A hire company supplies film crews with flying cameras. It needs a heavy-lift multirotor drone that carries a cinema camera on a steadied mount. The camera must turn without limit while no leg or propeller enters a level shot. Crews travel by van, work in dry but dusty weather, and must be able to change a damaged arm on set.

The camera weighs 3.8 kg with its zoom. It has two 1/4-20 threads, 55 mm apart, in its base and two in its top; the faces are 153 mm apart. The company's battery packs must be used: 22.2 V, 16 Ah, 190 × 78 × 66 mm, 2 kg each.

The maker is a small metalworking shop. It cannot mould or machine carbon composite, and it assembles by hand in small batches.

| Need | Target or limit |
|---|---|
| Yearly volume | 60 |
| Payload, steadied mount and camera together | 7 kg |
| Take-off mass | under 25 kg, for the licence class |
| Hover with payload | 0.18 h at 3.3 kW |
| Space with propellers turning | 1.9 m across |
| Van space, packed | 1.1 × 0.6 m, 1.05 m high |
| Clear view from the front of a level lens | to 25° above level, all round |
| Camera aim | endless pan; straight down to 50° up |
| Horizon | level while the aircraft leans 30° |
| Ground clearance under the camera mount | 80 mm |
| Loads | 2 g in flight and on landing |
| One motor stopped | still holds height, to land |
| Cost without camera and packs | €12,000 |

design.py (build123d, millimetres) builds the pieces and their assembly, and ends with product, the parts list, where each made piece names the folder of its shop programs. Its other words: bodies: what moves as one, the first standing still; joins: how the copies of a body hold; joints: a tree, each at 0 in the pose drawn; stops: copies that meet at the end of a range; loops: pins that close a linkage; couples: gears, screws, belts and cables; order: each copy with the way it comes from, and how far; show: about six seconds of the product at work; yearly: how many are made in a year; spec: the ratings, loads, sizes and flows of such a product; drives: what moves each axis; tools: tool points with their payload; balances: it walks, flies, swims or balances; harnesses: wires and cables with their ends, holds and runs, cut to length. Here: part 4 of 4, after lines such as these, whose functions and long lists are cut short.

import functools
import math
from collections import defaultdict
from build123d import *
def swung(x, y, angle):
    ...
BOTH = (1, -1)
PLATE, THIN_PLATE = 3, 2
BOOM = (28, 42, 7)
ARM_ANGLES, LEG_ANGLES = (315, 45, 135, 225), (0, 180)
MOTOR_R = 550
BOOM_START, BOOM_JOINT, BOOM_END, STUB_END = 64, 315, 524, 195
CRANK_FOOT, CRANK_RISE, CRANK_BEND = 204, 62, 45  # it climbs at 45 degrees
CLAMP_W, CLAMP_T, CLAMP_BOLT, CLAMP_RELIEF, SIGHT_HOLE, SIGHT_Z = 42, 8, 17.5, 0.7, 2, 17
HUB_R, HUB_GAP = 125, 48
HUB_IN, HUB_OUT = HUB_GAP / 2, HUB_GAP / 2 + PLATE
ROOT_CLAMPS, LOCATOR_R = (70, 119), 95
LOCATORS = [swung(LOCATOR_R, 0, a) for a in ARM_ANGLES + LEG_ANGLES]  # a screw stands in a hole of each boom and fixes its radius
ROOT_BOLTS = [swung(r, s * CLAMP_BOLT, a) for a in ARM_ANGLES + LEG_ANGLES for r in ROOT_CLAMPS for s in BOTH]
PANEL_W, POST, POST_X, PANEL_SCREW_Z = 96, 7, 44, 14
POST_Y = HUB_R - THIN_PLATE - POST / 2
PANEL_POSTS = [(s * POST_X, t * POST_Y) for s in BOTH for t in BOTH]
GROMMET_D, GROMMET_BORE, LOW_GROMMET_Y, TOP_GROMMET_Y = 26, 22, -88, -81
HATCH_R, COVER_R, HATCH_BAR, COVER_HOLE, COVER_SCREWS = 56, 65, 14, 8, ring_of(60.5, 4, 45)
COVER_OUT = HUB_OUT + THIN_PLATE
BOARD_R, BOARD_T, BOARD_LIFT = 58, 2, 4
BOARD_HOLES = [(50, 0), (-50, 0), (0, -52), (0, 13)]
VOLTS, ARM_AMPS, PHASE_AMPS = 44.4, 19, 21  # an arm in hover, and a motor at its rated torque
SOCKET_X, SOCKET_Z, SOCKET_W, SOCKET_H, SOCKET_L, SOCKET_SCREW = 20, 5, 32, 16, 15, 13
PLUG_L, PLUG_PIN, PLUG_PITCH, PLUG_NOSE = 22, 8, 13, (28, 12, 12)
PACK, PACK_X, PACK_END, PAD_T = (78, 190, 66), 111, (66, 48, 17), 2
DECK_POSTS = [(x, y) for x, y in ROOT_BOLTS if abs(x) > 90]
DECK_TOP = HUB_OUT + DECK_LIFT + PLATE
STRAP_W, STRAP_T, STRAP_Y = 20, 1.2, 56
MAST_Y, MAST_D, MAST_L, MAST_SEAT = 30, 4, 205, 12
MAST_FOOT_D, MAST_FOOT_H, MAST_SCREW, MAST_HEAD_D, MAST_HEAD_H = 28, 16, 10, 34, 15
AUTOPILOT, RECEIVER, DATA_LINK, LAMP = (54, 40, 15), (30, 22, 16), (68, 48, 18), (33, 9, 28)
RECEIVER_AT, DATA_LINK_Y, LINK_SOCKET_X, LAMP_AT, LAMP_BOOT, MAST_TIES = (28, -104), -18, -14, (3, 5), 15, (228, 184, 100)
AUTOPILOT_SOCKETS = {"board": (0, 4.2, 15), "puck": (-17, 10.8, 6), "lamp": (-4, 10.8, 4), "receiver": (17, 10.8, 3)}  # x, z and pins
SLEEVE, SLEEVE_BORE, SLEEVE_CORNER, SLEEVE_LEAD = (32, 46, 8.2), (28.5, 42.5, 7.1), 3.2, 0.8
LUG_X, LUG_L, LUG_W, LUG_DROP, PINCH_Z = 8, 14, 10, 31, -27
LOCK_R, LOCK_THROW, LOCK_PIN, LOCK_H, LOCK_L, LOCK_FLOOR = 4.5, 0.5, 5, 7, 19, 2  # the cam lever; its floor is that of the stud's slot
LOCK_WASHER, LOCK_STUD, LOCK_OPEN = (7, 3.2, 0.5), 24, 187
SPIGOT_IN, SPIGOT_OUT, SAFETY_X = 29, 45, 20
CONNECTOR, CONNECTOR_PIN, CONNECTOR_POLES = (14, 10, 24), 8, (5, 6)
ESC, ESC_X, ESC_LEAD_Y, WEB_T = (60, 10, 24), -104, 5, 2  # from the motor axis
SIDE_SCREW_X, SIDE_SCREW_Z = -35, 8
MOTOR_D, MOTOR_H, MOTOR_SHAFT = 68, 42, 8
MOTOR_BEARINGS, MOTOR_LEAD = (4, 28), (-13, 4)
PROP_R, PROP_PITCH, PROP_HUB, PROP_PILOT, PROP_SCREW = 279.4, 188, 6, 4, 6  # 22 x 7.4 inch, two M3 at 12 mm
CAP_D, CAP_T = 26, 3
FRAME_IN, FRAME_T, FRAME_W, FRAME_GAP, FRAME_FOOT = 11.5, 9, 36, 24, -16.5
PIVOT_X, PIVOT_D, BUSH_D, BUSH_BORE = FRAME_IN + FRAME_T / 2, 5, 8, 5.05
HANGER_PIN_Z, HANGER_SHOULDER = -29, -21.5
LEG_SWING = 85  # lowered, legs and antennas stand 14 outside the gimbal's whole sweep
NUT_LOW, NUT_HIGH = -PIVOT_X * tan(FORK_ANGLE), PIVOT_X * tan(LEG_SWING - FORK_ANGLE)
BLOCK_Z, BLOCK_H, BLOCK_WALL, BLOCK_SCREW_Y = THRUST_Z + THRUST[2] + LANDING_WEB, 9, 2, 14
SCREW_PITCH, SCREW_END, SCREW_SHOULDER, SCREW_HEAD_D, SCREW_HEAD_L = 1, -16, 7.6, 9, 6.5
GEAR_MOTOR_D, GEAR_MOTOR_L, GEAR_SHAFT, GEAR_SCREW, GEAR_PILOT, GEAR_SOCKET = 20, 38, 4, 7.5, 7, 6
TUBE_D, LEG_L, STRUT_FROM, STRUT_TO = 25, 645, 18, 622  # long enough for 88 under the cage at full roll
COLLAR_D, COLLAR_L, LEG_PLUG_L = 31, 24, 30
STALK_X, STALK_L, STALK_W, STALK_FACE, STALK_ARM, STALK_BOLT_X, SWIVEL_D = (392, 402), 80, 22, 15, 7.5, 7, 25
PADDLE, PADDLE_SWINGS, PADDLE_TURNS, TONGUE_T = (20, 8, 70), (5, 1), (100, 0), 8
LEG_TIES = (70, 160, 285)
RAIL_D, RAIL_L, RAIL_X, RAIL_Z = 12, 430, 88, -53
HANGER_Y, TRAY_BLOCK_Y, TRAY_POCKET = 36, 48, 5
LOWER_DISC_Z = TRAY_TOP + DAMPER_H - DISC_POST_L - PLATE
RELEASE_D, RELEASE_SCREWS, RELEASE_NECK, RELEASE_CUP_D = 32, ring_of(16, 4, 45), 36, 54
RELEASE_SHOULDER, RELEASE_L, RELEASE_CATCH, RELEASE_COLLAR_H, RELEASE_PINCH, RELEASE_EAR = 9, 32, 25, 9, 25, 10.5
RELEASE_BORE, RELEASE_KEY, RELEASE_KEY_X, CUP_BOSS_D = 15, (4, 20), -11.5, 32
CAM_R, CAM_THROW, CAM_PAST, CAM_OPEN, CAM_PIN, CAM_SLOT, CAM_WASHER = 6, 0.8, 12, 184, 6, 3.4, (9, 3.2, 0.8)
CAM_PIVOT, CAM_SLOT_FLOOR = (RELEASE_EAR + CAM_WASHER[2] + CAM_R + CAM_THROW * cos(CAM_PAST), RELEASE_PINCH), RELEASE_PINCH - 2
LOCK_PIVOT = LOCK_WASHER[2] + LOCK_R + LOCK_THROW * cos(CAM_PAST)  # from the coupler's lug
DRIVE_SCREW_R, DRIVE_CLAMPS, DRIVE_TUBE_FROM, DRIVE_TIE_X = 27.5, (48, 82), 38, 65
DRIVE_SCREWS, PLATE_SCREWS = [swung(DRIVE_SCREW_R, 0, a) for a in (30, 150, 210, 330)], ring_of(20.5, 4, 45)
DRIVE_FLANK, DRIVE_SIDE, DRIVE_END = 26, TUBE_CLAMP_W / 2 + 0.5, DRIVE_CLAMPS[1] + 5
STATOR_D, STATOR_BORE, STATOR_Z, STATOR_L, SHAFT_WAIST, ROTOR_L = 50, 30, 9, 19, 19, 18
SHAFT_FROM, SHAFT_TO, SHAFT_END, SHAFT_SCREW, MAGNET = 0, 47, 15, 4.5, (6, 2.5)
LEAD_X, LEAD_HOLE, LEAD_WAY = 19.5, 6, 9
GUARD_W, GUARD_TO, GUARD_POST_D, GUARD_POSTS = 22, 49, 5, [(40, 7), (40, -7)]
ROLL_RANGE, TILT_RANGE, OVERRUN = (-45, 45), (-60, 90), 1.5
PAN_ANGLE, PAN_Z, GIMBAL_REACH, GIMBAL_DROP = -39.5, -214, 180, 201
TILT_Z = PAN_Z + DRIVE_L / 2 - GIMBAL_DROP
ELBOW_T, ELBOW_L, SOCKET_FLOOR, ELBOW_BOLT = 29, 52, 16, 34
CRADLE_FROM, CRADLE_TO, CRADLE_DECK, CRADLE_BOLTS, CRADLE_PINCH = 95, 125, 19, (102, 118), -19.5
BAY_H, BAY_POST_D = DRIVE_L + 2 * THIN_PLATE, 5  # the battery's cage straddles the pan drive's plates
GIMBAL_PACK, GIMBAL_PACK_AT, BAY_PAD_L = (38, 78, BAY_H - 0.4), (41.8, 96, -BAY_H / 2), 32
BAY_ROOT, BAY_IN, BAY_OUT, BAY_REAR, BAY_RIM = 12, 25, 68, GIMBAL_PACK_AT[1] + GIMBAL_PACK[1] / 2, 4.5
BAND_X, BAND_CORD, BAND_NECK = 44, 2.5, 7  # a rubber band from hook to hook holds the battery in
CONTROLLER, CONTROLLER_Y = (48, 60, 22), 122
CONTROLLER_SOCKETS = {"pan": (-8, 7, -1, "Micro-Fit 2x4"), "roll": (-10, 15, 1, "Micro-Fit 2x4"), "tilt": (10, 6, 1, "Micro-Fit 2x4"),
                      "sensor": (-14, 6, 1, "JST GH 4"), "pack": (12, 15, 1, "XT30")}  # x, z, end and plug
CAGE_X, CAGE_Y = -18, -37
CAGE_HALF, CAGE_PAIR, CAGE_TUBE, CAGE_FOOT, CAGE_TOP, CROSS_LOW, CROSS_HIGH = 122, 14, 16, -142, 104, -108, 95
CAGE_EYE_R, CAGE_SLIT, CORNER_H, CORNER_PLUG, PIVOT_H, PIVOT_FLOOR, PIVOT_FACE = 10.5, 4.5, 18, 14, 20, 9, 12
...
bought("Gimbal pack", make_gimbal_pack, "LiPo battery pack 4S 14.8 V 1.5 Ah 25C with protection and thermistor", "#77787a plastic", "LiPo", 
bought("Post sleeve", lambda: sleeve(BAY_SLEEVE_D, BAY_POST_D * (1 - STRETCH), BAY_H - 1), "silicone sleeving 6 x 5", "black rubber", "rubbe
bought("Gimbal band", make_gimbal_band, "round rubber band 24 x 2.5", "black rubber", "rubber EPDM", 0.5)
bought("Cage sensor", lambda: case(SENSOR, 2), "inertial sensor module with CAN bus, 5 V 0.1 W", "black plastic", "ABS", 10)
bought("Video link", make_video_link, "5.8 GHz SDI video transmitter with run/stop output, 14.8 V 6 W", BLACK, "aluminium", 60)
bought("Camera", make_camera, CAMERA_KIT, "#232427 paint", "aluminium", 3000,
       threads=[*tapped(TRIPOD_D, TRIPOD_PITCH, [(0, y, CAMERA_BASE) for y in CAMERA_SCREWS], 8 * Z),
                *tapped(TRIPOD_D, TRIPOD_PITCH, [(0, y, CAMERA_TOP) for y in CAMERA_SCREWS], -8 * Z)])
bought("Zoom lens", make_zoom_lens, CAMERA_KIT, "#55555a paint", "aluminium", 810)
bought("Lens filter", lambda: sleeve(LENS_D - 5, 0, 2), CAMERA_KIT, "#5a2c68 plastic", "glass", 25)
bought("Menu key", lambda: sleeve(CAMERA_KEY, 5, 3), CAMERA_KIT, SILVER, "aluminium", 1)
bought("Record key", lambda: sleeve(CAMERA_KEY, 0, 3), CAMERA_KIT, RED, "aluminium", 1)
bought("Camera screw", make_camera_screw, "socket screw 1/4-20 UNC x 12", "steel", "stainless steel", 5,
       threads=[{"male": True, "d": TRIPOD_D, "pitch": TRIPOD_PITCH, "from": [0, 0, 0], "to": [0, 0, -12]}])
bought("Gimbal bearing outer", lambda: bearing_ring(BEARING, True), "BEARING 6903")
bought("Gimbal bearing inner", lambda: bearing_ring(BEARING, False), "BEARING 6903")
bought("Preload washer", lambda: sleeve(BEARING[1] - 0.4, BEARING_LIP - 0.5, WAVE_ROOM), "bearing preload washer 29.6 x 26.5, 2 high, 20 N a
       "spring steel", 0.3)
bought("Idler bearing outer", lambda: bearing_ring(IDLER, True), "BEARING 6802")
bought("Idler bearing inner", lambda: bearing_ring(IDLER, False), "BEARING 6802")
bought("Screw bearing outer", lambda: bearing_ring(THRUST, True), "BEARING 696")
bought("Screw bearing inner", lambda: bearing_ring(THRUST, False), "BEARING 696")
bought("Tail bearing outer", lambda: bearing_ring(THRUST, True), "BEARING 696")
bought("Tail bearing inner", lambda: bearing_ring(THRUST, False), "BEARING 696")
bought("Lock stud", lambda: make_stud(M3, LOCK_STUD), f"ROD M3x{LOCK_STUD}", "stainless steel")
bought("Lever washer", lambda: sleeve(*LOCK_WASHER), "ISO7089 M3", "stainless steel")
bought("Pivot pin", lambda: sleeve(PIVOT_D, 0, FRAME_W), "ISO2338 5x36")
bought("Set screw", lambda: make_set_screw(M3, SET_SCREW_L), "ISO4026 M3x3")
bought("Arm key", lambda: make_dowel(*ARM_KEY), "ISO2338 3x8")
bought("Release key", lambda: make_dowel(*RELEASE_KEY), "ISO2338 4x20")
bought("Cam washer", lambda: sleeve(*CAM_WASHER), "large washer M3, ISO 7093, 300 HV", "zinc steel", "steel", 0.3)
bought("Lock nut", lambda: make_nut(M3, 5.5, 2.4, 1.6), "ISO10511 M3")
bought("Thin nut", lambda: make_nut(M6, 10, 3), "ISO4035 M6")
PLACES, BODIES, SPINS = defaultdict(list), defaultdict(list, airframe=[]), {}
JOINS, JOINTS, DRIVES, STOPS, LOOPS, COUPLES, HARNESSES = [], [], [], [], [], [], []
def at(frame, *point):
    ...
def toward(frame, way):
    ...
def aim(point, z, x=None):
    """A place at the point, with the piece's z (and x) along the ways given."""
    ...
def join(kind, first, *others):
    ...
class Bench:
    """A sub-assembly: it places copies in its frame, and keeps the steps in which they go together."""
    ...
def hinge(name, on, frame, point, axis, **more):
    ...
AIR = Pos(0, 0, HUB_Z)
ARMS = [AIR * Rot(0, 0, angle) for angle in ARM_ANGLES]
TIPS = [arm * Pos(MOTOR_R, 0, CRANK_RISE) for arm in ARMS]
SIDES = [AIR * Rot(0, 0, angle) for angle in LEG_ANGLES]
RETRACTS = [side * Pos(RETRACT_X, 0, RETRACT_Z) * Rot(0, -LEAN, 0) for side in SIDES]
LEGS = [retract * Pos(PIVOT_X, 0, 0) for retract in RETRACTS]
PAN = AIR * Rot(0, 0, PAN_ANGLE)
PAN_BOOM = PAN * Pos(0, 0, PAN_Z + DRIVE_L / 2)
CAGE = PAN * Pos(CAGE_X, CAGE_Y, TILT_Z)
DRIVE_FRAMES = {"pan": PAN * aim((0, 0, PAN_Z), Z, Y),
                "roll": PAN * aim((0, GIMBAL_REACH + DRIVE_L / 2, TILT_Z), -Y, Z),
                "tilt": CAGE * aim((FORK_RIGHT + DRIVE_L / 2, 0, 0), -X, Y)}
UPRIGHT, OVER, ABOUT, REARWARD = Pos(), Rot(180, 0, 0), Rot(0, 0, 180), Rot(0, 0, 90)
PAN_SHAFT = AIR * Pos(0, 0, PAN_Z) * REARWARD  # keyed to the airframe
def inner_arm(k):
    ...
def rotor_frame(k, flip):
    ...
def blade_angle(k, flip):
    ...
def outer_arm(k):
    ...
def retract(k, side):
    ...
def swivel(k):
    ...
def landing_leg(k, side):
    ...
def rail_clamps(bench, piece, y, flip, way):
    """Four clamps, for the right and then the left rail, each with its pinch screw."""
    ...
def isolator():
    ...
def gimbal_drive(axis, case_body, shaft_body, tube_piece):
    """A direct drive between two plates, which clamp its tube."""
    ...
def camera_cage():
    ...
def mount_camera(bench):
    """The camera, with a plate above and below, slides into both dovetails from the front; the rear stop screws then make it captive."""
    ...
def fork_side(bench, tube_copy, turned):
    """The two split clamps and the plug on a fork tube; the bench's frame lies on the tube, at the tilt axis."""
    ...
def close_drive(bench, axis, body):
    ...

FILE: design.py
def hang_yoke(bench):
    """The yoke comes up round the roll drive, against the hub before it and the tail block behind it."""
    bench.frame, bench.body = DRIVE_FRAMES["roll"], "pan"
    cap = bench.put("Tail cap", Pos(0, 0, -THIN_PLATE) * OVER, -Z, 20)
    bench.screws("Button screw", 3, 10, level(PLATE_SCREWS, -THIN_PLATE - PLATE), -Z)
    bench.frame, bench.body = CAGE, "roll"
    tail = Bench("tail bearing", CAGE * Pos(-CAGE_X, TAIL_Y, 0), "roll")
    eye = tail.put("Tail block")
    outer, inner = tail.bearing("Tail bearing", aim((0, 0, 0), Y), -Y, "roll", "pan")
    join("press", outer, eye)
    join("press", inner, cap)
    bench.fit(tail, Y)
    hub = bench.put("Roll hub", Pos(-CAGE_X, ROLL_END, 0), -Y)
    bench.screws("Cap screw", 3, 12, [(s * SHAFT_SCREW - CAGE_X, ROLL_END - ROLL_HUB_WALL, 0) for s in BOTH], -Y)
    join("glue", hub, "Roll shaft-1")
    bench.put("Roll yoke", Pos(FORK_RIGHT - FORK_HALF, 0, 0), -Z, 60)
    for d, length, x, y in ((4, 20, YOKE_BOLT_X, YOKE_BOLT_Y), (3, 16, TAIL_BOLT_X, TAIL_BOLT_Y)):
        bench.screws("Cap screw", d, length, [(s * x - CAGE_X, y, -YOKE_T / 2) for s in BOTH], -Z)


def gimbal():
    bench = Bench("gimbal", PAN_BOOM, "pan")
    bench.fit(gimbal_drive("pan", "pan", "airframe", "Pan boom"))
    pad = bench.put("Bay pad", aim((DRIVE_SIDE, DRIVE_END - BAY_PAD_L / 2, 0), X, Y), Y, 90)
    join("glue", pad, "Pan lower plate-1", "Pan upper plate-1")  # self-adhesive
    cradle = bench.put("Gimbal cradle", way=Y, travel=110)
    bench.screws("Cap screw", 3, 16, [(-5.5, y, CRADLE_PINCH) for y in CRADLE_BOLTS], -X)
    bench.nuts([(5.5, y, CRADLE_PINCH) for y in CRADLE_BOLTS], X)
    join("clamp", cradle, "Pan boom-1")
    join("glue", bench.put("Boom elbow", Pos(0, GIMBAL_REACH, 0), Y), "Pan boom-1", "Drop tube-1")
    bench.fit(gimbal_drive("roll", "pan", "roll", "Drop tube"), -Z)
    for way, across in ((Y, Z), (Z, Y)):
        middle = GIMBAL_REACH * Y - ELBOW_BOLT * way
        bench.screws("Button screw", 3, 35, [middle + ELBOW_T / 2 * across], across)
        bench.nuts([middle - ELBOW_T / 2 * across], -across)
    join("glue", bench.put("Gimbal controller", Pos(0, CONTROLLER_Y, CRADLE_DECK)), cradle)  # foam tape
    pack = bench.put("Gimbal pack", Pos(GIMBAL_PACK_AT), Y, 100)
    band = bench.step([bench.copy("Gimbal band", Pos(BAND_X, BAY_REAR + BAND_CORD / 2, -BAY_H / 2))], in_place="wound")
    join("tie", *band, pack, "Bay floor-1", "Bay frame-1")  # it is unhooked for each change of pack
    close_drive(bench, "pan", "pan")
    hang_yoke(bench)
    right = gimbal_drive("tilt", "roll", "tilt", "Fork tube right")
    right.frame = CAGE * Pos(FORK_RIGHT, 0, 0)
    fork_side(right, "Fork tube right-1", UPRIGHT)
    bench.fit(right, X)
    bench.fit(camera_cage(), -X, 20)
    bench.screws("Cap screw", 3, 25, [(CAGE_HALF - CAGE_EYE_R, 0, s * SHAFT_SCREW) for s in BOTH], -X, "tilt")
    left = Bench("idler arm", CAGE * Pos(FORK_LEFT, 0, 0), "roll")
    housing = left.put("Idler housing")
    outer, inner = left.bearing("Idler bearing", aim((ELBOW_T / 2, 0, 0), -X), X, "roll", "tilt")
    join("press", outer, housing)
    join("press", inner, "Idler pin-1")
    join("glue", housing, left.put("Fork tube left", aim((0, SOCKET_FLOOR, 0), Y), Y))
    fork_side(left, "Fork tube left-1", ABOUT)
    bench.fit(left, -X)
    bench.screws("Cap screw", 3, 16, [(x, y, -YOKE_T / 2) for bolt in FORK_BOLTS for x in (FORK_RIGHT - bolt, FORK_LEFT + bolt) for y in FORK_CLAMPS], -Z)
    close_drive(bench, "tilt", "roll")

    bench.frame, bench.body = PAN_SHAFT * Pos(0, 0, SHAFT_TO), "airframe"
    keyed = Bench("keyed cup", bench.frame)
    cup = keyed.put("Release cup")
    join("press", keyed.put("Release key", Pos(RELEASE_KEY_X, 0, CUP_CATCH - 1 - RELEASE_KEY[1])), cup)
    bench.fit(keyed)
    bench.screws("Cap screw", 3, 12, [(0, s * SHAFT_SCREW, HUB_WALL) for s in BOTH], Z)
    bench.frame = AIR * Pos(0, 0, LOWER_DISC_Z - RELEASE_SHOULDER - 0.5 - RELEASE_COLLAR_H / 2) * ABOUT
    collar = bench.put("Release collar")
    join("clamp", cup, collar, "Release spigot-1")
    bench.put("Cam washer", aim((RELEASE_EAR, RELEASE_PINCH, 0), X), X)
    cam = Bench("cam", bench.frame)
    lever = cam.put("Release lever", body="release lever")
    cam.put("Cam pin", Pos(*CAM_PIVOT))
    bench.fit(cam, X)
    stud = bench.screws("Cap screw", 3, 30, [(-RELEASE_EAR, RELEASE_PINCH, 0)], -X)  # it sets the cam's grip
    hinge("release lever", "airframe", bench.frame, (*CAM_PIVOT, 0), Z, range=[0, CAM_OPEN], holds_by=[lever, "Cam washer-1"])
    STOPS.append({"joint": "release lever", "at": 0, "between": [lever, collar]})
    STOPS.append({"joint": "release lever", "at": CAM_OPEN, "between": [lever, *stud]})
    hinge("pan", "airframe", PAN_BOOM, (0, 0, 0), Z)
    hinge("roll", "pan", PAN, (0, GIMBAL_REACH, TILT_Z), Y, range=list(ROLL_RANGE))
    hinge("tilt", "roll", CAGE, (FORK_RIGHT, 0, 0), X, range=list(TILT_RANGE))
    return bench


def open_hub(bench):
    bottom = bench.put("Bottom plate", Pos(0, 0, -HUB_OUT))
    join("snap", bench.put("Grommet", Pos(0, LOW_GROMMET_Y, -HUB_OUT)), bottom)
    rail_clamps(bench, "Rail hanger", HANGER_Y, OVER, -Z)
    bench.screws("Button screw", 3, 8, level(rail_screws(HANGER_Y), -HUB_IN), Z)
    bench.several("Board spacer", [Pos(x, y, -HUB_IN) for x, y in BOARD_HOLES])
    bench.put("Power board", Pos(0, 0, BOARD_LIFT - HUB_IN))
    bench.screws("Button screw", 3, 14, level(BOARD_HOLES, BOARD_LIFT + BOARD_T - HUB_IN), Z)
    bench.nuts(level(BOARD_HOLES, -HUB_OUT), -Z)
    bench.several("Panel post", [Pos(x, y, 0) for x, y in PANEL_POSTS])
    bench.screws("Button screw", 3, 8, level(PANEL_POSTS, -HUB_OUT), -Z)
    for piece, s in (("Front panel", -1), ("Rear panel", 1)):
        bench.put(piece, aim((0, s * (HUB_R - THIN_PLATE), 0), s * Y, X), s * Y)
        bench.screws("Button screw", 3, 8, [(t * POST_X, s * HUB_R, u * PANEL_SCREW_Z) for t in BOTH for u in BOTH], s * Y)
    bench.several("Pack socket", [aim((s * SOCKET_X, HUB_R - THIN_PLATE, SOCKET_Z), -Y, X) for s in BOTH])
    bench.screws("Button screw", 3, 8, [(s * SOCKET_X, HUB_R, SOCKET_Z + t * SOCKET_SCREW) for s in BOTH for t in BOTH], Y)
    for k, angle in enumerate(ARM_ANGLES + LEG_ANGLES):
        seats = [Rot(0, 0, angle) * Pos(r, 0, 0) for r in ROOT_CLAMPS]
        clamps, outward = bench.several("Root clamp", seats), Vector(*swung(1, 0, angle))
        if angle in ARM_ANGLES:
            bench.fit(inner_arm(k), outward, 75)
            boom = f"Crank-{k + 1}"
        else:
            boom = bench.put("Stub boom", Rot(0, 0, angle) * Pos(BOOM_START, 0, 0), outward, 75)
        for clamp in clamps:
            join("clamp", clamp, boom)
    bench.screws("Button screw", 4, 8, level(LOCATORS, -HUB_OUT), -Z)
    belly = bench.put("Hub cover", Pos(0, 0, -COVER_OUT), -Z)  # once the feeds are soldered, trimmed and inspected from below
    bench.screws("Button screw", 3, 6, level(COVER_SCREWS, -COVER_OUT), -Z)
    join("glue", bench.put("Data link", Pos(0, DATA_LINK_Y, -COVER_OUT) * OVER, -Z), belly)  # foam tape


def hub_top(bench):
    top = bench.put("Top plate", Pos(0, 0, HUB_IN))
    join("snap", bench.put("Grommet", Pos(0, TOP_GROMMET_Y, HUB_IN)), top)
    bench.screws("Button screw", 3, 8, level(PANEL_POSTS, HUB_OUT), Z)
    bench.screws("Cap screw", 3, 60, level(ROOT_BOLTS, -HUB_OUT), -Z)
    bench.nuts(level([bolt for bolt in ROOT_BOLTS if bolt not in DECK_POSTS], HUB_OUT), Z)
    bench.several("Deck post", [Pos(x, y, HUB_OUT) for x, y in DECK_POSTS])


def close_hub(bench):
    """The upper hatch stays open until every plug is on the power board."""
    lid = bench.put("Hub cover", Pos(0, 0, HUB_OUT))
    bench.screws("Button screw", 3, 6, level(COVER_SCREWS, COVER_OUT), Z)
    # These three units stick on foam tape, and peel off to be changed
    join("glue", bench.put("Autopilot pad", Pos(0, 0, COVER_OUT)), lid, bench.put("Autopilot", Pos(0, 0, COVER_OUT + PAD_T)))
    join("glue", bench.put("Radio receiver", Pos(*RECEIVER_AT, HUB_OUT)), "Top plate-1")
    join("glue", bench.put("Status lamp", aim((LAMP_AT[0], -HUB_R, LAMP_AT[1]), -Y, X), -Y), "Front panel-1")
    deck = Bench("deck", AIR * Pos(0, MAST_Y, DECK_TOP))
    deck.put("Battery deck", Pos(0, -MAST_Y, -PLATE))
    foot = deck.put("Mast foot")
    deck.screws("Cap screw", 3, 12, [(s * MAST_SCREW, 0, PLATE) for s in BOTH], Z)
    deck.nuts([(s * MAST_SCREW, 0, -PLATE) for s in BOTH], -Z)
    mast = deck.put("Mast", Pos(0, 0, MAST_FOOT_H - MAST_SEAT))
    head = deck.put("Mast head", Pos(0, 0, PUCK_Z - DECK_TOP - MAST_HEAD_H))
    join("glue", mast, foot, head)
    join("glue", deck.put("Satellite puck", Pos(0, 0, PUCK_Z - DECK_TOP)), head)  # foam tape
    bench.fit(deck)
    bench.screws("Sunk screw", 3, 10, level(DECK_POSTS, DECK_TOP), Z)


PUCK_Z = DECK_TOP + MAST_FOOT_H + MAST_L + MAST_HEAD_H - 2 * MAST_SEAT


def arm_lock(bench, k):
    """A stud through the coupler's lug, with a cam lever at one end and, facing the legs, the thumb nut that sets its grip."""
    name, far = f"arm lock {k + 1}", -LOCK_PIVOT - LUG_W
    side = (-1) ** k
    bench.frame = ARMS[k] * aim((BOOM_JOINT + LUG_X, -side * (LUG_W / 2 + LOCK_PIVOT), CRANK_RISE + PINCH_Z), -side * Z, -side * Y)
    cam = Bench(name, bench.frame)
    lever = cam.put("Lock lever", body=name)
    cam.put("Lock pin")
    stud = cam.put("Lock stud", aim((LOCK_FLOOR - LOCK_STUD, 0, 0), -X), -X)
    washer = cam.put("Lever washer", aim((-LOCK_PIVOT, 0, 0), X), -X)
    bench.fit(cam, X)
    bench.put("Thumb nut", aim((far, 0, 0), -X), -X)
    hinge(name, "airframe", bench.frame, (0, 0, 0), -Z, range=[0, LOCK_OPEN], holds_by=[lever, washer])
    STOPS.append({"joint": name, "at": 0, "between": [lever, f"Coupler-{k + 1}"]})
    STOPS.append({"joint": name, "at": LOCK_OPEN, "between": [lever, stud]})


def aircraft():
    bench = Bench("aircraft", AIR)
    open_hub(bench)
    hub_top(bench)
    for k, arm in enumerate(ARMS):
        bench.frame = arm * Pos(BOOM_JOINT, 0, CRANK_RISE)
        bench.fit(outer_arm(k), X)
        bench.screws("Button screw", 3, 8, [(SAFETY_X, 0, SLEEVE[1] / 2)], Z)
        arm_lock(bench, k)
    for k, side in enumerate(("right", "left")):
        bench.frame, radii = SIDES[k], [hanger_pin(s)[1] for s in BOTH]
        hangers = bench.several("Retract hanger", [Pos(r, 0, 0) for r in radii], -Z)
        join("clamp", f"Stub boom-{k + 1}", *hangers, *[bench.put("Retract cap", Pos(r, 0, 0), X, 50) for r in reversed(radii)])
        bench.screws("Button screw", 3, 30, [(r, s * CLAMP_BOLT, HANGER_SHOULDER) for r in radii for s in BOTH], -Z)
        bench.fit(retract(k, side), -Z)
        for s in BOTH:
            bench.screws("Button screw", 4, 12, [(r, s * FRAME_W / 2, HANGER_PIN_Z) for r in radii], s * Y)
        bench.frame = LEGS[k]
        bench.fit(landing_leg(k, side), X)
        for s in BOTH:
            bench.screws("Button screw", 3, 10, [(STRUT_FROM + COLLAR_L / 2, s * COLLAR_D / 2, 0)], s * Y, f"{side} leg")
    bench.frame = AIR
    close_hub(bench)
    bench.fit(isolator(), -Z)
    for k, s in enumerate(BOTH):
        rail = bench.put("Rail", aim((s * RAIL_X, -RAIL_L / 2, RAIL_Z), Y), -Y, 300)
        join("clamp", rail, *[f"{piece}-{2 * k + n}" for piece in ("Rail hanger", "Tray block") for n in (1, 2)])
        for t in BOTH:
            join("press", bench.put("Rail cap", aim((s * RAIL_X, t * RAIL_L / 2, RAIL_Z), t * Y), t * Y), rail)
    bench.fit(gimbal(), -Z)
    bench.frame = PAN_SHAFT
    bench.screws("Cap screw", 4, 20, [(RELEASE_CUP_D / 2, 0, SHAFT_TO + CUP_CATCH)], X)
    mount_camera(bench)
    bench.frame, bench.body = AIR, "airframe"
    for s in BOTH:
        join("glue", bench.put("Pack pad", Pos(s * PACK_X, 0, DECK_TOP)), "Battery deck-1")
        bay = Pos(s * PACK_X, 0, DECK_TOP + PAD_T)
        pack = bench.copy("Flight pack", bay)
        bench.step([pack, *[bench.copy("Pack end", bay * aim((0, t * (PACK[1] / 2 - 1.5), PACK[2] / 2), t * Y, X)) for t in BOTH]], Z)
        for band in bench.step([bench.copy("Pack strap", Pos(s * PACK_X, t * STRAP_Y, DECK_TOP - PLATE)) for t in BOTH], in_place="wound"):
            join("tie", band, pack, "Battery deck-1")  # hook and loop, opened for each change of pack
    for k in range(len(ARMS)):
        for n, (storey, flip) in enumerate((("upper", UPRIGHT), ("lower", OVER))):
            bench.frame, bench.body = rotor_frame(k, flip) * Rot(0, 0, blade_angle(k, flip)) * Pos(0, 0, MOTOR_H), f"rotor {k + 1} {storey}"
            SPINS[bench.body] = (-1) ** (k + n)
            bench.put("Propeller CCW" if SPINS[bench.body] > 0 else "Propeller CW")
            bench.put("Propeller cap", Pos(0, 0, PROP_HUB))
            bench.screws("Button screw", 3, 14, [(0, s * PROP_SCREW, PROP_HUB + CAP_T) for s in BOTH], Z)
    bench.frame, bench.body = AIR, "airframe"
    for k, s in enumerate(BOTH):  # sprung contacts grip each plug, and a hand pulls it
        join("press", bench.put("Pack plug", aim((s * SOCKET_X, HUB_R - THIN_PLATE, SOCKET_Z), Y, X), Y), f"Pack socket-{k + 1}")
    return bench.steps

# ---------------------------------------------------------------- wiring
# Supply rails
#   12 V     power board, 5 A, inlet fused 2 A: both retract motors (0.6 A each, limited to 1.4) and the data link (0.5 A, fused 1 A)
#   5 V      power board, inlet fused 1 A: autopilot with puck, receiver and lamp (0.9 A, fused 1.5 A), Hall sensors (fused 0.25 A)
#   14.8 V   gimbal pack with its own protection, below the pan joint, so no wire crosses it: controller and three drives
#            (a phase carries 2.9 A at rated torque, and 7.8 A for a second)
# Loads, drivers and cables
#   8 rotor motors       a 60 A speed controller each, in the outer boom: Arm feed, Controller feed, Phases
#   2 retract motors     a DRV8871 bridge each on the power board, Hall sensors to its ATtiny: Retract lead
#   3 gimbal motors      gimbal controller, which also reads the 3 encoder boards by screened cables: Drive lead
#   cage sensor          gimbal controller, by a twisted CAN lead: Sensor lead
#   video link           the camera's SDI output, and its accessory socket (14.8 V, run/stop): Camera leads
#   puck, lamp, receiver autopilot, on their own leads; the receiver's disarm command stops all rotors
#   2 blade antennas     data link: Antenna lead


class Harness:
    """Ends, holds and runs; places are given in the frame that is set at the time."""

    def __init__(self, name, after, frame):
        self.frame, self.data = frame, {"name": name, "after": after, "ends": {}, "holds": {}, "runs": [], "wires": []}
        HARNESSES.append(self.data)

    def pads(self, name, board, ref, **more):
        self.data["ends"][name] = {"board": board, "ref": ref, **more}
        return name

    def end(self, name, on, by, point, out, row=None, pins=(), **more):
        end = {"on": on, "by": by, "at": at(self.frame, *point), "out": toward(self.frame, out), **more}
        if row is not None:
            end["row"] = toward(self.frame, row)
        if pins:
            end["pins"] = {str(n): at(self.frame, *(Vector(point) + offset * row)) for n, offset in enumerate(pins, 1)}
        self.data["ends"][name] = end
        return name

    def hold(self, point, along, **how):
        name = f"h{len(self.data['holds']) + 1}"
        self.data["holds"][name] = {**how, "at": at(self.frame, *point), "along": toward(self.frame, along)}
        return name

    def tied(self, points, along, copy):
        """A row of ties with the cable drawn straight between them."""
        via = [self.hold(points[0], along, tie=copy)]
        for last, point in zip(points, points[1:]):
            via += [math.dist(last, point) + 0.1, self.hold(point, along, tie=copy)]
        return via

    def past(self, *points):
        return [at(self.frame, *point) for point in points]

    def run(self, *via, **more):
        self.data["runs"].append({"via": list(via), **more})

    def wires(self, first, second, rows, start=1):
        """Rows of (net, size and colour, amps), from pin 1 of the first end to pin start of the second, and so on."""
        self.data["wires"] += [[net, f"{first}.{n + 1}", f"{second}.{n + start}", wire, amps] for n, (net, wire, amps) in enumerate(rows)]


def signals(nets, wire="AWG28 silicone", amps=0.1):
    colours = iter(["white", "yellow", "blue", "green", "orange", "violet", "grey", "brown"] * 2)
    return [(net, f"{wire} {'red' if net[0] == '+' else 'black' if net == 'GND' else next(colours)}",
             amps if net[0] == "+" or net == "GND" else 0.01) for net in nets.split()]


def pair(nets, wire, amps):
    return [(net, f"{wire} silicone {colour}", amps) for net, colour in zip(nets.split(), ("red", "black"))]


def phases(wire, amps):
    return [(net, f"{wire} silicone {colour}", amps) for net, colour in zip("UVW", ("black", "red", "black"))]


BOARD = "Power board-1"


def wire_packs():
    for n, (s, nets) in enumerate(zip(BOTH, ("MID RETURN", "VBAT MID")), 1):
        poles, panel_y = (-PLUG_PITCH / 2, PLUG_PITCH / 2), HUB_R - THIN_PLATE
        h = Harness(f"Pack feed {n}", "Pack socket-1", AIR)
        h.run(h.end("socket", f"Pack socket-{n}", "solder", (s * SOCKET_X, panel_y - SOCKET_L, SOCKET_Z), -Y, X, poles), 75, h.pads("board", BOARD, f"J{n}"))
        h.wires("socket", "board", pair(nets, "AWG6", 4 * ARM_AMPS))
        h = Harness(f"Pack lead {n}", f"Pack plug-{n}", AIR)
        h.run(h.end("pack", f"Flight pack-{n}", "lead", (s * (PACK_X - 20), PACK[1] / 2, DECK_TOP + PAD_T + 6), Y, -X, pitch=8), 215,
              *h.past((s * 85, 150, 55), (s * 52, 195, 28)),
              h.end("plug", f"Pack socket-{n}", "XT90", (s * SOCKET_X, panel_y + PLUG_L, SOCKET_Z), Y, X, drawn=f"Pack plug-{n}", amps=180, mm2=16,
                    keyed="both packs are alike"))
        h.wires("pack", "plug", pair(nets, "AWG6", 4 * ARM_AMPS))


def wire_arm(k):
    n, contacts = k + 1, (-CONNECTOR_PIN, -2.5, 0, 2.5, CONNECTOR_PIN)
    # The socket is soldered on the bench, and its wires are drawn through the crank as it goes in
    h = Harness(f"Arm feed {n}", f"@inner arm {n}", ARMS[k])
    h.run(h.pads("board", BOARD, f"J{n + 2}"), 345, *h.past((BOOM_START + 10, 0, 0), (CRANK_FOOT - 10, 0, 2),
                                                            (CRANK_FOOT + CRANK_RISE + 10, 0, CRANK_RISE - 2)),
          h.end("socket", f"Arm socket-{n}", "solder", (BOOM_JOINT + SPIGOT_OUT - CONNECTOR[0], 0, CRANK_RISE), -X, Z, contacts), cover="ties")
    plus, minus = pair("VBAT GND", "AWG10", ARM_AMPS)
    h.wires("board", "socket", [plus, *signals(f"S{2 * n - 1} GND S{2 * n}", "AWG26 silicone"), minus])

    feed = Harness(f"Controller feed {n}", f"Speed controller-{2 * n}", TIPS[k])
    feed.end("plug", f"Arm plug-{n}", "solder", (BOOM_JOINT + SPIGOT_OUT + CONNECTOR[0] - MOTOR_R, 0, 0), X, Z, contacts)
    for m, s, storey in ((2 * n - 1, 1, "upper"), (2 * n, -1, "lower")):
        y = s * ESC_LEAD_Y
        feed.run("plug", 43, feed.end(storey, f"Speed controller-{m}", "solder", (ESC_X - ESC[0] / 2, y, 0), -X, Z,
                                      (-CONNECTOR_PIN, -2.5 * s, 0, CONNECTOR_PIN)))
        plus, minus = pair("VBAT GND", "AWG14", ARM_AMPS / 2)
        rows = [plus, *signals(f"S{m} GND", "AWG26 silicone"), minus]
        feed.data["wires"] += [[net, f"plug.{pin}", f"{storey}.{i}", wire, amps]
                               for i, (pin, (net, wire, amps)) in enumerate(zip((1, 3 - s, 3, 5), rows), 1)]
        h = Harness(f"Phases {n} {storey}", f"@motor {n} {storey}", TIPS[k])
        h.run(h.end("esc", f"Speed controller-{m}", "lead", (ESC_X + ESC[0] / 2, y, 0), X, s * Z, pitch=3.8), 72, *h.past((SIDE_SCREW_X, y, 0)),
              h.end("motor", f"Motor stator-{m}", "bullet", (MOTOR_LEAD[0], s * MOTOR_LEAD[1], s * HUB_OUT), -s * Z, -X, pitch=5.5))
        h.wires("esc", "motor", phases("AWG14", PHASE_AMPS))


def wire_avionics():
    def socket(h, name, **more):
        x, z, pins = AUTOPILOT_SOCKETS[name]
        return h.end("autopilot", "Autopilot-1", f"JST GH {pins}", (x, -AUTOPILOT[1] / 2, COVER_OUT + PAD_T + z), -Y, X, keyed="labelled", **more)

    h = Harness("Autopilot lead", "Grommet-2", AIR)
    h.run(h.pads("board", BOARD, "J9"), 125, *h.past((2, TOP_GROMMET_Y + 3, HUB_IN)), socket(h, "board", after="Autopilot-1"))
    h.wires("board", "autopilot", signals("+5V_PILOT GND S7 S8 S5 S6 S3 S4 S1 S2 GEAR AMPS VOLTS TX RX", amps=0.9))

    h = Harness("Receiver lead", "Radio receiver-1", AIR)
    h.run(h.end("receiver", "Radio receiver-1", "lead", (RECEIVER_AT[0], RECEIVER_AT[1] + RECEIVER[1] / 2, HUB_OUT + 10), Y, X), 75,
          socket(h, "receiver"), cover="twisted")
    h.wires("receiver", "autopilot", signals("+5V GND SBUS"))

    h = Harness("Lamp lead", "Status lamp-1", AIR)
    h.run(h.end("lamp", "Status lamp-1", "lead", (LAMP_AT[0] + LAMP[0] / 2 + LAMP_BOOT, -HUB_R - 3, LAMP_AT[1]), X, Z), 41, *h.past((56, -122, 5)),
          h.hold((POST_X, -POST_Y + POST / 2 + 1.6, LAMP_AT[1]), -X, by="tape", on="Panel post-2"), 142,
          *h.past((8, -100, 7), (-4, TOP_GROMMET_Y - 4, HUB_OUT)), socket(h, "lamp"), cover="sleeve")
    h.wires("lamp", "autopilot", signals("+5V GND LAMP_SDA LAMP_SCL"))

    h, behind = Harness("Puck lead", "@deck", AIR), MAST_Y + MAST_D / 2 + 2
    tape = h.hold((-14, -32, DECK_TOP + 2), -Y, by="tape", on="Battery deck-1")
    h.run(h.end("puck", "Satellite puck-1", "lead", (0, MAST_Y + MAST_HEAD_D / 2 + 3, PUCK_Z), -Z, X), 46,
          *h.tied([(0, behind, z) for z in MAST_TIES], -Z, "Mast-1"),
          95, *h.past((-8, MAST_Y + 2, DECK_TOP + 18)), tape, cover="sleeve")
    h.run(tape, 204, *h.past((-12, -70, 60), (-22, -90, 74), (-40, -94, 79), (-58, -88, 66), (-56, -70, 44), (-20, -52, 40)), socket(h, "puck"),
          cover="sleeve", dressed=True)
    h.wires("puck", "autopilot", signals("+5V GND GPS_TX GPS_RX MAG_SDA MAG_SCL"))

    h = Harness("Data link lead", "Data link-1", AIR)
    h.run(h.pads("board", BOARD, "J10", keyed="labelled"), 115, *h.past((-12, -68, 3), (-5, LOW_GROMMET_Y, -HUB_IN)),
          h.end("link", "Data link-1", "JST GH 4", (LINK_SOCKET_X, DATA_LINK_Y - DATA_LINK[1] / 2, -COVER_OUT - DATA_LINK[2] / 2), -Y, X,
                keyed="labelled"), cover="sleeve")
    h.wires("board", "link", signals("+12V_LINK GND TX RX", amps=0.5))


def wire_leg(k, side):
    n, rear = k + 1, BOTH[k]
    h = Harness(f"Retract lead {side}", f"@{side} retract", RETRACTS[k])
    motor = h.end("motor", f"Gear motor-{n}", "lead", (0, -rear * (GEAR_MOTOR_D - 1) / 2, BLOCK_Z + BLOCK_H + GEAR_MOTOR_L - 12), -rear * Y, Z)
    h.frame = SIDES[k]
    tie = h.hold((HUB_R + 12, -rear * (BOOM[0] / 2 + 2), -8), -X, tie=f"Stub boom-{n}")
    way = {"right": [260, *h.past((120, -50, -36), (60, -78, -40), (8, LOW_GROMMET_Y, -34), (10, -70, 3))],
           "left": [115, *h.past((112, 38, -6), (64, 26.5, 0))]}[side]
    h.run(motor, 90, *h.past((168, -rear * 42, -24)), tie, *way, h.pads("board", BOARD, f"J{n + 6}"), cover="twisted")
    letter = side[0].upper()
    h.wires("motor", "board", pair(f"{letter}_M1 {letter}_M2", "AWG24", 0.6) + signals(f"+5V_HALL GND {letter}_HALL"))

    h, strut = Harness(f"Antenna lead {side}", f"@{side} strut", SIDES[k]), rear * (TUBE_D / 2 + 1.1)
    via = [h.end("link", "Data link-1", "SMA", (DATA_LINK[0] / 2, rear * DATA_LINK_Y, -COVER_OUT - DATA_LINK[2] / 2), X), 145]
    h.frame = RETRACTS[k]
    via += [h.hold((-PIVOT_X, rear * (FRAME_W / 2 + 1.1), 54), -Z, tie=f"Retract inner plate-{n}"), 145, *h.past((12, rear * 30, 5))]
    h.frame = LEGS[k]
    via += [*h.tied([(x, strut, 0) for x in LEG_TIES], X, f"Leg strut-{n}"), STALK_X[k] - LEG_TIES[-1] + 42,
            *h.past((STALK_X[k] - 25, rear * 17, -2), (STALK_X[k] - 2, rear * 18, -22)),
            h.hold((STALK_X[k], rear * 8.6, -52), -Z, by="tape", on=f"Antenna stalk-{n + 1}"), 54]
    h.frame = LEGS[k] * swivel(k)
    skin = (PADDLE[0] if side == "right" else PADDLE[1]) / 2
    h.run(*via, *h.past((0, rear * 16, 0)), h.end("antenna", f"Blade antenna-{n}", "lead", (0, rear * skin, -SWIVEL_D / 2 - 8),
                                                  (rear * Y + Z).normalized()))
    h.data["cables"] = [{"kind": "RG178 coax", "d": 1.8, "from": "link", "to": "antenna"}]


def gimbal_socket(h, name):
    h.frame, (x, z, out, plug) = PAN_BOOM, CONTROLLER_SOCKETS[name]
    return h.end("controller", "Gimbal controller-1", plug, (x, CONTROLLER_Y + out * CONTROLLER[1] / 2, CRADLE_DECK + z), out * Y, X,
                 keyed="labelled", fitted_in_place=name != "pack")


def drive_lead(axis, n, after):
    """The phases and the encoder's screened cable meet behind the hood; the screen is grounded at the controller's pin 4, next to the phases."""
    h, z = Harness(f"Drive lead {axis}", after, DRIVE_FRAMES[axis]), -THIN_PLATE - 4
    fork = h.hold((GUARD_POSTS[0][0], 0, z), X)
    h.run(h.end("motor", f"Drive stator-{n}", "lead", (LEAD_X, 0, STATOR_Z), -Z, Y, pitch=1.4), 31, fork)
    h.run(h.pads("encoder", f"Encoder board-{n}", "J1", fitted_in_place=True), 30, fork)
    h.wires("motor", "controller", phases("AWG24", 2.9))
    cores = [["+5V", "1", "5", "red", 0.1], ["GND", "2", "6", "black", 0.1], ["SDA", "3", "7", "white", 0.01], ["SCL", "4", "8", "yellow", 0.01],
             ["GND", "5", "4", "screen", 0]]
    h.data["cables"] = [{"kind": "4x0.05 screened robot cable", "d": 2.2, "from": "encoder", "to": "controller", "cores": cores}]
    plate = "Pan lower plate-1" if axis == "pan" else f"Drive back plate-{n - 1}"
    return h, [fork, 25.5, h.hold((DRIVE_TIE_X, 0, -THIN_PLATE - 2.6), X, tie=plate)]


def over_the_roll_joint(h, s):
    """From a fork tube along the yoke's brace, in a free loop to the drop tube, and up over the elbow."""
    h.frame, middle = CAGE, FORK_RIGHT - FORK_HALF
    side = TUBE_D / 2 + 2.6
    via = [h.hold((middle + s * FORK_HALF, 120, side), Y, tie=f"Fork tube {'right' if s > 0 else 'left'}-1"), 102, *h.past((middle + s * 135, 154, 17)),
           h.hold((middle + s * 96, 195, YOKE_T / 2 + 3.2), (Y - s * X).normalized(), tie="Roll yoke-1"), 220 if s > 0 else 228,
           *h.past((middle + s * 72, 228, 36))]
    h.frame = PAN_BOOM
    return via + [*h.past((s * 40, GIMBAL_REACH + 22, -125)), h.hold((s * side, GIMBAL_REACH, -78), Z, tie="Drop tube-1"), 135,
                  *h.past((s * 22, GIMBAL_REACH + 6, 5))]


def wire_gimbal():
    h = Harness("Gimbal pack lead", "Gimbal band-1", PAN_BOOM)
    x, y, z = GIMBAL_PACK_AT
    h.run(h.end("pack", "Gimbal pack-1", "lead", (x + 15, y + GIMBAL_PACK[1] / 2, z + 17), Y, Z), 110, gimbal_socket(h, "pack"))
    h.wires("pack", "controller", pair("+14V8 GND", "AWG18", 5.3))

    h, via = drive_lead("pan", 1, "Gimbal band-1")
    h.frame = PAN_BOOM
    h.run(*via, 145, *h.past((-28, 92, -20), (-36, 70, 8), (-20, 62, 26)), gimbal_socket(h, "pan"), cover="braid")
    h, via = drive_lead("roll", 2, "Gimbal band-1")
    h.frame = PAN_BOOM
    h.run(*via, 65, h.hold((0, GIMBAL_REACH + TUBE_D / 2 + 2.6, -70), Z, tie="Drop tube-1"), 140, *h.past((0, GIMBAL_REACH + 18, 5)),
          gimbal_socket(h, "roll"), cover="braid")
    h, via = drive_lead("tilt", 3, "@idler arm")
    h.run(*via, 67, *over_the_roll_joint(h, 1), gimbal_socket(h, "tilt"), cover="braid")

    h = Harness("Sensor lead", "@idler arm", CAGE)
    tie = h.hold((FORK_LEFT, 66, TUBE_D / 2 + 1.6), Y, tie="Fork tube left-1")
    h.run(h.end("sensor", "Cage sensor-1", "lead", (SENSOR_X, 0, SENSOR_Z + SENSOR[2]), Z, Y), 180,
          *h.past((24 - CAGE_HALF, 0, -10), (CAGE_EYE_R - CAGE_HALF + 6, 0, 0), (FORK_LEFT + 4, 0, 0), (FORK_LEFT - 7, 4, 7), (FORK_LEFT - 6, 16, 20)), tie,
          cover="twisted")
    h.run(tie, 55, *over_the_roll_joint(h, -1), gimbal_socket(h, "sensor"), cover="twisted")
    h.data["ends"]["controller"]["fitted_in_place"] = True
    h.wires("sensor", "controller", signals("+5V GND CAN_H CAN_L", "AWG30 PTFE"))


def wire_camera():
    h = Harness("Camera leads", "Video link-1", CAGE * Pos(CAMERA_X, 0, 0))
    for name, plug, length in (("video", "BNC", 68), ("power", "push-pull 4", 62)):
        x = CAMERA_SOCKETS[plug][0]
        h.run(h.end(name, "Camera-1", plug, (x, CAMERA_REAR, CAMERA_SOCKET_Z), Y), length,
              h.end(name + "_in", "Video link-1", "lead", (2.6 * x, VIDEO_LINK_Y + VIDEO_LINK[1] / 2, CAMERA_SHELF - VIDEO_LINK[2] + 5), Y, X))
    h.data["cables"] = [{"kind": "RG179 coax", "d": 2.5, "from": "video", "to": "video_in"}]
    h.wires("power", "power_in", signals("+14V8_CAMERA GND RUN", "AWG26 silicone", 0.4))


def wire_all():
    wire_packs()
    for k in range(len(ARMS)):
        wire_arm(k)
    wire_avionics()
    for k, side in enumerate(("right", "left")):
        wire_leg(k, side)
    wire_gimbal()
    wire_camera()


ORDER = aircraft()
wire_all()


def copies(name):
    piece = MAKERS[name]()
    return [place * piece for place in PLACES[name]]


def flying(turns, legs, **gimbal_angles):
    screws = {f"{side} screw": -legs * 360 * (NUT_HIGH - NUT_LOW) / SCREW_PITCH for side in ("right", "left")}
    return {**{rotor: 360 * turns * way for rotor, way in SPINS.items()}, **screws, **gimbal_angles}


if __name__ == "__main__":
    assembly = Compound(children=[
        *copies("Front panel"),  # Front panel
        *copies("Rear panel"),  # Rear panel
        *copies("Hub cover"),  # Hub cover
        *copies("Battery deck"),  # Battery deck
        *copies("Bay floor"),  # Bay floor
        *copies("Bay frame"),  # Bay frame
        *copies("Pan guard"),  # Pan guard
        *copies("Tilt guard"),  # Tilt guard
        *copies("Bottom plate"),  # Bottom plate
        *copies("Top plate"),  # Top plate
        *copies("Motor plate"),  # Motor plate
        *copies("Tee plate"),  # Tee plate
        *copies("Gimbal tray"),  # Gimbal tray
        *copies("Upper disc"),  # Upper disc
        *copies("Lower disc"),  # Lower disc
        *copies("Drive back plate"),  # Drive back plate
        *copies("Drive front plate"),  # Drive front plate
        *copies("Pan lower plate"),  # Pan lower plate
        *copies("Pan upper plate"),  # Pan upper plate
        *copies("Release lever"),  # Release lever
        *copies("Roll yoke"),  # Roll yoke
        *copies("Fork clamp"),  # Fork clamp
        *copies("Fork cap"),  # Fork cap
        *copies("Tail cap"),  # Tail cap
        *copies("Crank"),  # Crank
        *copies("Leg strut"),  # Leg strut
        *copies("Pan boom"),  # Pan boom
        *copies("Drop tube"),  # Drop tube
        *copies("Outer boom"),  # Outer boom
        *copies("Stub boom"),  # Stub boom
        *copies("Camera plate"),  # Camera plate
        *copies("Coupler"),  # Coupler
        *copies("Coupler spigot"),  # Coupler spigot
        *copies("Heat rail"),  # Heat rail
        *copies("Boom clamp"),  # Boom clamp
        *copies("Tip collar"),  # Tip collar
        *copies("Nose spacer"),  # Nose spacer
        *copies("Propeller cap"),  # Propeller cap
        *copies("Retract hanger"),  # Retract hanger
        *copies("Retract inner plate"),  # Retract inner plate
        *copies("Retract outer plate"),  # Retract outer plate
        *copies("Retract cheek"),  # Retract cheek
        *copies("Retract cap"),  # Retract cap
        *copies("Stop horn"),  # Stop horn
        *copies("Leg collar"),  # Leg collar
        *copies("Root clamp"),  # Root clamp
        *copies("Panel post"),  # Panel post
        *copies("Deck post"),  # Deck post
        *copies("Mast foot"),  # Mast foot
        *copies("Mast head"),  # Mast head
        *copies("Motor block"),  # Motor block
        *copies("Bearing cap"),  # Bearing cap
        *copies("Tube clamp"),  # Tube clamp
        *copies("Skid eye"),  # Skid eye
        *copies("Rail hanger"),  # Rail hanger
        *copies("Tray block"),  # Tray block
        *copies("Disc post"),  # Disc post
        *copies("Release spigot"),  # Release spigot
        *copies("Release cup"),  # Release cup
        *copies("Release collar"),  # Release collar
        *copies("Clamp lever"),  # Clamp lever
        *copies("Drive housing"),  # Drive housing
        *copies("Pan housing"),  # Pan housing
        *copies("Drive cover"),  # Drive cover
        *copies("Boom elbow"),  # Boom elbow
        *copies("Roll hub"),  # Roll hub
        *copies("Tail block"),  # Tail block
        *copies("Guard post"),  # Guard post
        *copies("Bay post"),  # Bay post
        *copies("Idler housing"),  # Idler housing
        *copies("Cage corner"),  # Cage corner
        *copies("Cage pivot"),  # Cage pivot
        *copies("Tilt pivot"),  # Tilt pivot
        *copies("Stop post"),  # Stop post
        *copies("Camera saddle"),  # Camera saddle
        *copies("Saddle strap"),  # Saddle strap
        *copies("Thumb nut"),  # Thumb nut
        *copies("Bracket spine"),  # Bracket spine
        *copies("Lock lever"),  # Lock lever
        *copies("Trunnion"),  # Trunnion
        *copies("Drive shaft"),  # Drive shaft
        *copies("Roll shaft"),  # Roll shaft
        *copies("Idler pin"),  # Idler pin
        *copies("Mast"),  # Mast
        *copies("Motor bracket"),  # Motor bracket
        *copies("Controller web"),  # Controller web
        *copies("Lead screw"),  # Lead screw
        *copies("Cam pin"),  # Cam pin
        *copies("Lock pin"),  # Lock pin
        *copies("Dovetail gib"),  # Dovetail gib
        *copies("Barrel nut"),  # Barrel nut
        *copies("Pivot bush"),  # Pivot bush
        *copies("Socket holder"),  # Socket holder
        *copies("Plug holder"),  # Plug holder
        *copies("Antenna stalk"),  # Antenna stalk
        *copies("Encoder hood"),  # Encoder hood
        *copies("Gimbal cradle"),  # Gimbal cradle
        *copies("Board spacer"),  # Board spacer
        *copies("Pack pad"),  # Pack pad
        *copies("Autopilot pad"),  # Autopilot pad
        *copies("Bay pad"),  # Bay pad
        *copies("Power board"),  # Power board
        *copies("Encoder board"),  # Encoder board
        *copies("Skid"),  # Skid
        *copies("Rail"),  # Rail
        *copies("Fork tube right"),  # Fork tube right
        *copies("Fork tube left"),  # Fork tube left
        *copies("Cage upright"),  # Cage upright
        *copies("Cage cross tube"),  # Cage cross tube
        *copies("Motor stator"),  # Motor stator
        *copies("Motor bell"),  # Motor bell
        *copies("Motor bearing"),  # Motor bearing
        *copies("Propeller CCW"),  # Propeller CCW
        *copies("Propeller CW"),  # Propeller CW
        *copies("Speed controller"),  # Speed controller
        *copies("Arm socket"),  # Arm socket
        *copies("Arm plug"),  # Arm plug
        *copies("Flight pack"),  # Flight pack
        *copies("Pack end"),  # Pack end
        *copies("Pack strap"),  # Pack strap
        *copies("Pack socket"),  # Pack socket
        *copies("Pack plug"),  # Pack plug
        *copies("Grommet"),  # Grommet
        *copies("Lead grommet"),  # Lead grommet
        *copies("Wire bush"),  # Wire bush
        *copies("Autopilot"),  # Autopilot
        *copies("Radio receiver"),  # Radio receiver
        *copies("Data link"),  # Data link
        *copies("Satellite puck"),  # Satellite puck
        *copies("Status lamp"),  # Status lamp
        *copies("Antenna tongue"),  # Antenna tongue
        *copies("Blade antenna"),  # Blade antenna
        *copies("Gear motor"),  # Gear motor
        *copies("Gear motor shaft"),  # Gear motor shaft
        *copies("Skid cap"),  # Skid cap
        *copies("Rail cap"),  # Rail cap
        *copies("Tube plug"),  # Tube plug
        *copies("Damper"),  # Damper
        *copies("Damper end"),  # Damper end
        *copies("Stop pad"),  # Stop pad
        *copies("Drive stator"),  # Drive stator
        *copies("Drive rotor"),  # Drive rotor
        *copies("Encoder magnet"),  # Encoder magnet
        *copies("Encoder spacer"),  # Encoder spacer
        *copies("Gimbal controller"),  # Gimbal controller
        *copies("Gimbal pack"),  # Gimbal pack
        *copies("Post sleeve"),  # Post sleeve
        *copies("Gimbal band"),  # Gimbal band
        *copies("Cage sensor"),  # Cage sensor
        *copies("Video link"),  # Video link
        *copies("Camera"),  # Camera
        *copies("Zoom lens"),  # Zoom lens
        *copies("Lens filter"),  # Lens filter
        *copies("Menu key"),  # Menu key
        *copies("Record key"),  # Record key
        *copies("Camera screw"),  # Camera screw
        *copies("Gimbal bearing outer"),  # Gimbal bearing outer
        *copies("Gimbal bearing inner"),  # Gimbal bearing inner
        *copies("Preload washer"),  # Preload washer
        *copies("Idler bearing outer"),  # Idler bearing outer
        *copies("Idler bearing inner"),  # Idler bearing inner
        *copies("Screw bearing outer"),  # Screw bearing outer
        *copies("Screw bearing inner"),  # Screw bearing inner
        *copies("Tail bearing outer"),  # Tail bearing outer
        *copies("Tail bearing inner"),  # Tail bearing inner
        *copies("Lock stud"),  # Lock stud
        *copies("Lever washer"),  # Lever washer
        *copies("Pivot pin"),  # Pivot pin
        *copies("Set screw"),  # Set screw
        *copies("Arm key"),  # Arm key
        *copies("Release key"),  # Release key
        *copies("Cam washer"),  # Cam washer
        *copies("Lock nut"),  # Lock nut
        *copies("Thin nut"),  # Thin nut
        *copies("Cap screw M3x12"),  # Cap screw M3x12
        *copies("Button screw M3x8"),  # Button screw M3x8
        *copies("Button screw M3x14"),  # Button screw M3x14
        *copies("Button screw M4x8"),  # Button screw M4x8
        *copies("Button screw M3x6"),  # Button screw M3x6
        *copies("Cap screw M3x60"),  # Cap screw M3x60
        *copies("Cap screw M3x30"),  # Cap screw M3x30
        *copies("Button screw M3x10"),  # Button screw M3x10
        *copies("Button screw M3x30"),  # Button screw M3x30
        *copies("Cap screw M2.5x6"),  # Cap screw M2.5x6
        *copies("Cap screw M3x16"),  # Cap screw M3x16
        *copies("Button screw M4x12"),  # Button screw M4x12
        *copies("Cap screw M3x40"),  # Cap screw M3x40
        *copies("Cap screw M3x35"),  # Cap screw M3x35
        *copies("Cap screw M3x20"),  # Cap screw M3x20
        *copies("Sunk screw M3x10"),  # Sunk screw M3x10
        *copies("Button screw M2.5x8"),  # Button screw M2.5x8
        *copies("Cap screw M2x5"),  # Cap screw M2x5
        *copies("Button screw M2.5x6"),  # Button screw M2.5x6
        *copies("Cap screw M3x45"),  # Cap screw M3x45
        *copies("Button screw M2.5x20"),  # Button screw M2.5x20
        *copies("Button screw M3x35"),  # Button screw M3x35
        *copies("Cap screw M2x8"),  # Cap screw M2x8
        *copies("Cap screw M4x20"),  # Cap screw M4x20
        *copies("Button screw M3x25"),  # Button screw M3x25
        *copies("Cap screw M3x25"),  # Cap screw M3x25
        *copies("Cap screw M4x6"),  # Cap screw M4x6
    ])

product = {
    "name": "Heavy-lift X8 cinema camera drone",
    "yearly": 60,
    "pieces": PIECES,
    "bodies": dict(BODIES),
    "joins": JOINS,
    "joints": JOINTS,
    "stops": STOPS,
    "loops": LOOPS,
    "couples": COUPLES,
    "drives": DRIVES,
    "tools": [{"on": "Camera plate-1", "at": at(CAGE, -CAGE_X, 0, 0), "payload_kg": 7}],
    "balances": True,
    "harnesses": HARNESSES,
    "order": ORDER,
    "show": [{"move": flying(3, 1, pan=-PAN_ANGLE), "seconds": 1.3, "steady": True},
             {"move": flying(6, 0, tilt=30), "seconds": 1.3, "steady": True},
             {"move": flying(9, 0, pan=170, tilt=80, roll=0), "seconds": 1.2, "steady": True},
             {"move": flying(11, 0, pan=90, tilt=-50, roll=30), "seconds": 1, "steady": True},
             {"move": flying(13, 0, pan=40, tilt=10, roll=-30), "seconds": 1, "steady": True},
             {"move": flying(15, 0, pan=0, tilt=0, roll=0), "seconds": 1, "steady": True}],
    "spec": {"grams": 20500,
             "volts": VOLTS, "watts": 3300, "run_hours": 0.18,
             "mates": [["Camera-1", "1/4-20"]],
             "work": [{"drive": f"{side} screw", "by": "motor", "out": f"{side} leg", "travel": LEG_SWING, "newtons": 4000, "rated": 200}
                      for side in ("right", "left")],  # N mm, at the current limit
             "loads": [{"on": "Motor stator-1", "newtons": 200, "way": [0, 0, 1]},  # an arm's rating; a rotor pair gives 146 at most
                       {"on": "Camera-1", "newtons": 140, "way": [0, 0, -1]}]},  # the rated payload at 2 g
}
